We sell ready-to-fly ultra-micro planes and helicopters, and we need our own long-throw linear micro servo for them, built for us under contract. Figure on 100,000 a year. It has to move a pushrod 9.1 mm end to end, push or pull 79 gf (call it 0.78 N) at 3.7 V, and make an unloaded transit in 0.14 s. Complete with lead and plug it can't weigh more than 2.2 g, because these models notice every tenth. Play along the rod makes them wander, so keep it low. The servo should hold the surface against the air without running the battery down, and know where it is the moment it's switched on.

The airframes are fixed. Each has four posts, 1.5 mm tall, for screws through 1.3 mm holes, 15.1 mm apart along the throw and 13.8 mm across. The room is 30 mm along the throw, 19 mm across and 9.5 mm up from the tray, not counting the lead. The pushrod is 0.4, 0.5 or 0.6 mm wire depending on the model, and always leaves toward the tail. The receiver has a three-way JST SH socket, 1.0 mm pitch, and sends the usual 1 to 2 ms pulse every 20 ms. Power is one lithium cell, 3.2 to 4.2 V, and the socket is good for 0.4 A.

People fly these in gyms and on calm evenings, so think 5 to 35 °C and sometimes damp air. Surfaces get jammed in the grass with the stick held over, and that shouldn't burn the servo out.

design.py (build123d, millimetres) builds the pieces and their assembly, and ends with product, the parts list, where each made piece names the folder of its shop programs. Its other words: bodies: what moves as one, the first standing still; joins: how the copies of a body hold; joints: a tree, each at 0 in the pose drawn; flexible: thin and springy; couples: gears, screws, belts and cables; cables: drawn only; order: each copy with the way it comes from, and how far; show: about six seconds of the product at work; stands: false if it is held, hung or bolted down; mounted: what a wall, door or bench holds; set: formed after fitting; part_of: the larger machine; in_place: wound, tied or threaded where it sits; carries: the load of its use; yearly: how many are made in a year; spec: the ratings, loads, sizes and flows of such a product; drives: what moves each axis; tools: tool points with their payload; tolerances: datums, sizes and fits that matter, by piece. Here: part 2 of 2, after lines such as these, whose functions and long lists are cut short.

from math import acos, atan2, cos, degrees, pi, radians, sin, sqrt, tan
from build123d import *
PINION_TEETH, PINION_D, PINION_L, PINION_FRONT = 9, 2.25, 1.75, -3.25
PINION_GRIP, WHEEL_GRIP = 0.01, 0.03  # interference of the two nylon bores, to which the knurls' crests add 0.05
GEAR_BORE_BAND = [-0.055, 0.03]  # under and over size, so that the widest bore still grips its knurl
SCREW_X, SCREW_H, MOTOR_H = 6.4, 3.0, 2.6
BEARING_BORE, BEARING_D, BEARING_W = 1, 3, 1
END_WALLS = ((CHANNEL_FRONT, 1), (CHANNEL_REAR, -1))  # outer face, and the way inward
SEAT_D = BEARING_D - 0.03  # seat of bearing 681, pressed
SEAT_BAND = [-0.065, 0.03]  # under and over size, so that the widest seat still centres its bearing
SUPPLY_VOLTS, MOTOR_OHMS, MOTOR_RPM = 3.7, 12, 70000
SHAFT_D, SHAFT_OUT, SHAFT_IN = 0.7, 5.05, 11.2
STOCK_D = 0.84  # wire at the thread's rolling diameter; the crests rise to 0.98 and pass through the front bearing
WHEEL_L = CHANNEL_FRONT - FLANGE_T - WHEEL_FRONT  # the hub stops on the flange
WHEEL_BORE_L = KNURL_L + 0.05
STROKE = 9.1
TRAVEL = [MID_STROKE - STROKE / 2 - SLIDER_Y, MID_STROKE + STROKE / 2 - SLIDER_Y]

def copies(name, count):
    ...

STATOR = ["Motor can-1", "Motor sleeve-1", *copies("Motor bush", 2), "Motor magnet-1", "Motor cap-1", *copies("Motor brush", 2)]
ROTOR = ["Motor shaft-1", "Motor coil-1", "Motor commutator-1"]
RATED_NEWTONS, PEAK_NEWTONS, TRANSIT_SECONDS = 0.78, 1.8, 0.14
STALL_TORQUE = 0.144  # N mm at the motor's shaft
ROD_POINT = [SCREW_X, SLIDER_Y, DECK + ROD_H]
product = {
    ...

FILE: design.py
    "order": [
        {"put": ["Board-1"]},
        {"put": ["Carbon strip-1", "Silver strip-1"], "from": [0, 0, 1], "travel": 3},
        {"group": "slider", "steps": [{"put": ["Slider-1"]}, {"put": ["Wiper-1"], "from": [0, 0, -1], "travel": 3}]},
        {"group": "spindle", "steps": [
            {"put": ["Lead screw-1"]},
            {"put": ["Bearing outer ring-1", "Bearing inner ring-1"], "from": [0, 1, 0], "travel": 24},  # slipped on to the flange over a metered dot of compound on the clean journal, and cured
        ]},
        {"group": "motor", "steps": [{"put": STATOR + ROTOR}, {"put": ["Pinion-1"], "from": [0, -1, 0], "travel": 5}]},
        {"group": "mechanism", "steps": [
            {"put": ["Frame-1"]},
            {"put": ["Bearing outer ring-2", "Bearing inner ring-2"], "from": [0, 1, 0], "travel": 3},
            {"put": ["@slider"], "from": [0, 0, -1], "travel": 8},
            # The screw is wound through the slider; a tube then presses on the outer ring, and the lips are staked. Drawn as one straight move
            {"put": ["@spindle"], "from": [0, -1, 0], "travel": 25},
            {"put": ["Collar-1"], "from": [0, 1, 0], "travel": 6},  # slipped on to the shoulder; the compound wicks in from the rear
            {"put": ["Wheel-1"], "from": [0, -1, 0], "travel": 3},  # 25 N, with the screw's tip on an anvil and the frame free; the screw buckles at 60 N
            {"put": ["@motor"], "from": [0, 1, 0], "travel": 26},
            {"put": copies("Glue dab", 2), "in_place": "poured"},
        ]},
        {"put": ["@mechanism"], "from": [0, 0, 1], "travel": 6},
        {"put": copies("Frame screw", 4), "from": [0, 0, -1], "travel": 4},
        {"put": copies("Motor solder", 2) + copies("Lead solder", 3), "from": [0, 0, 1], "travel": 7},  # melted on with the wires' ends
        {"put": ["Plug housing-1", *copies("Plug contact", 3)], "from": [0, 0, 1], "travel": 7},  # it comes crimped on the lead
        {"put": ["Strain relief-1"], "in_place": "poured"},
    ],
    "show": [
        {"move": {"stroke": TRAVEL[1]}, "seconds": 1.3},
        {"move": {"stroke": TRAVEL[0]}, "seconds": 1.8},
        {"move": {"stroke": TRAVEL[1]}, "seconds": 1.8},
        {"move": {"stroke": 0}, "seconds": 1.2},
    ],
    "tolerances": {
        "Pinion": {"features": [{"at": [0, 0, PINION_L / 2], "d": SHAFT_D - PINION_GRIP, "size": GEAR_BORE_BAND}]},
        "Wheel": {"features": [{"at": [0, 0, WHEEL_L - WHEEL_BORE_L / 2], "d": STOCK_D - WHEEL_GRIP, "size": GEAR_BORE_BAND}]},
        "Frame": {"features": [{"at": [SCREW_X, y + inward * BEARING_W / 2, SCREW_H], "d": SEAT_D, "size": SEAT_BAND} for y, inward in END_WALLS]},
    },
    "stands": False,
    "mounted": ["Board-1"],
    "part_of": "ultra-micro model aircraft",
    "carries": [{"on": ["Slider-1"], "newtons": RATED_NEWTONS, "way": [0, 1, 0]}],
    "spec": {"grams": 1.9, "volts": SUPPLY_VOLTS, "watts": SUPPLY_VOLTS**2 / MOTOR_OHMS,
             "work": [{"drive": "rotor", "by": "motor", "out": "stroke", "travel": STROKE, "newtons": RATED_NEWTONS, "rated": STALL_TORQUE}],
             "loads": [{"on": "Slider-1", "newtons": PEAK_NEWTONS, "way": [0, 1, 0], "at": ROD_POINT}]},
}
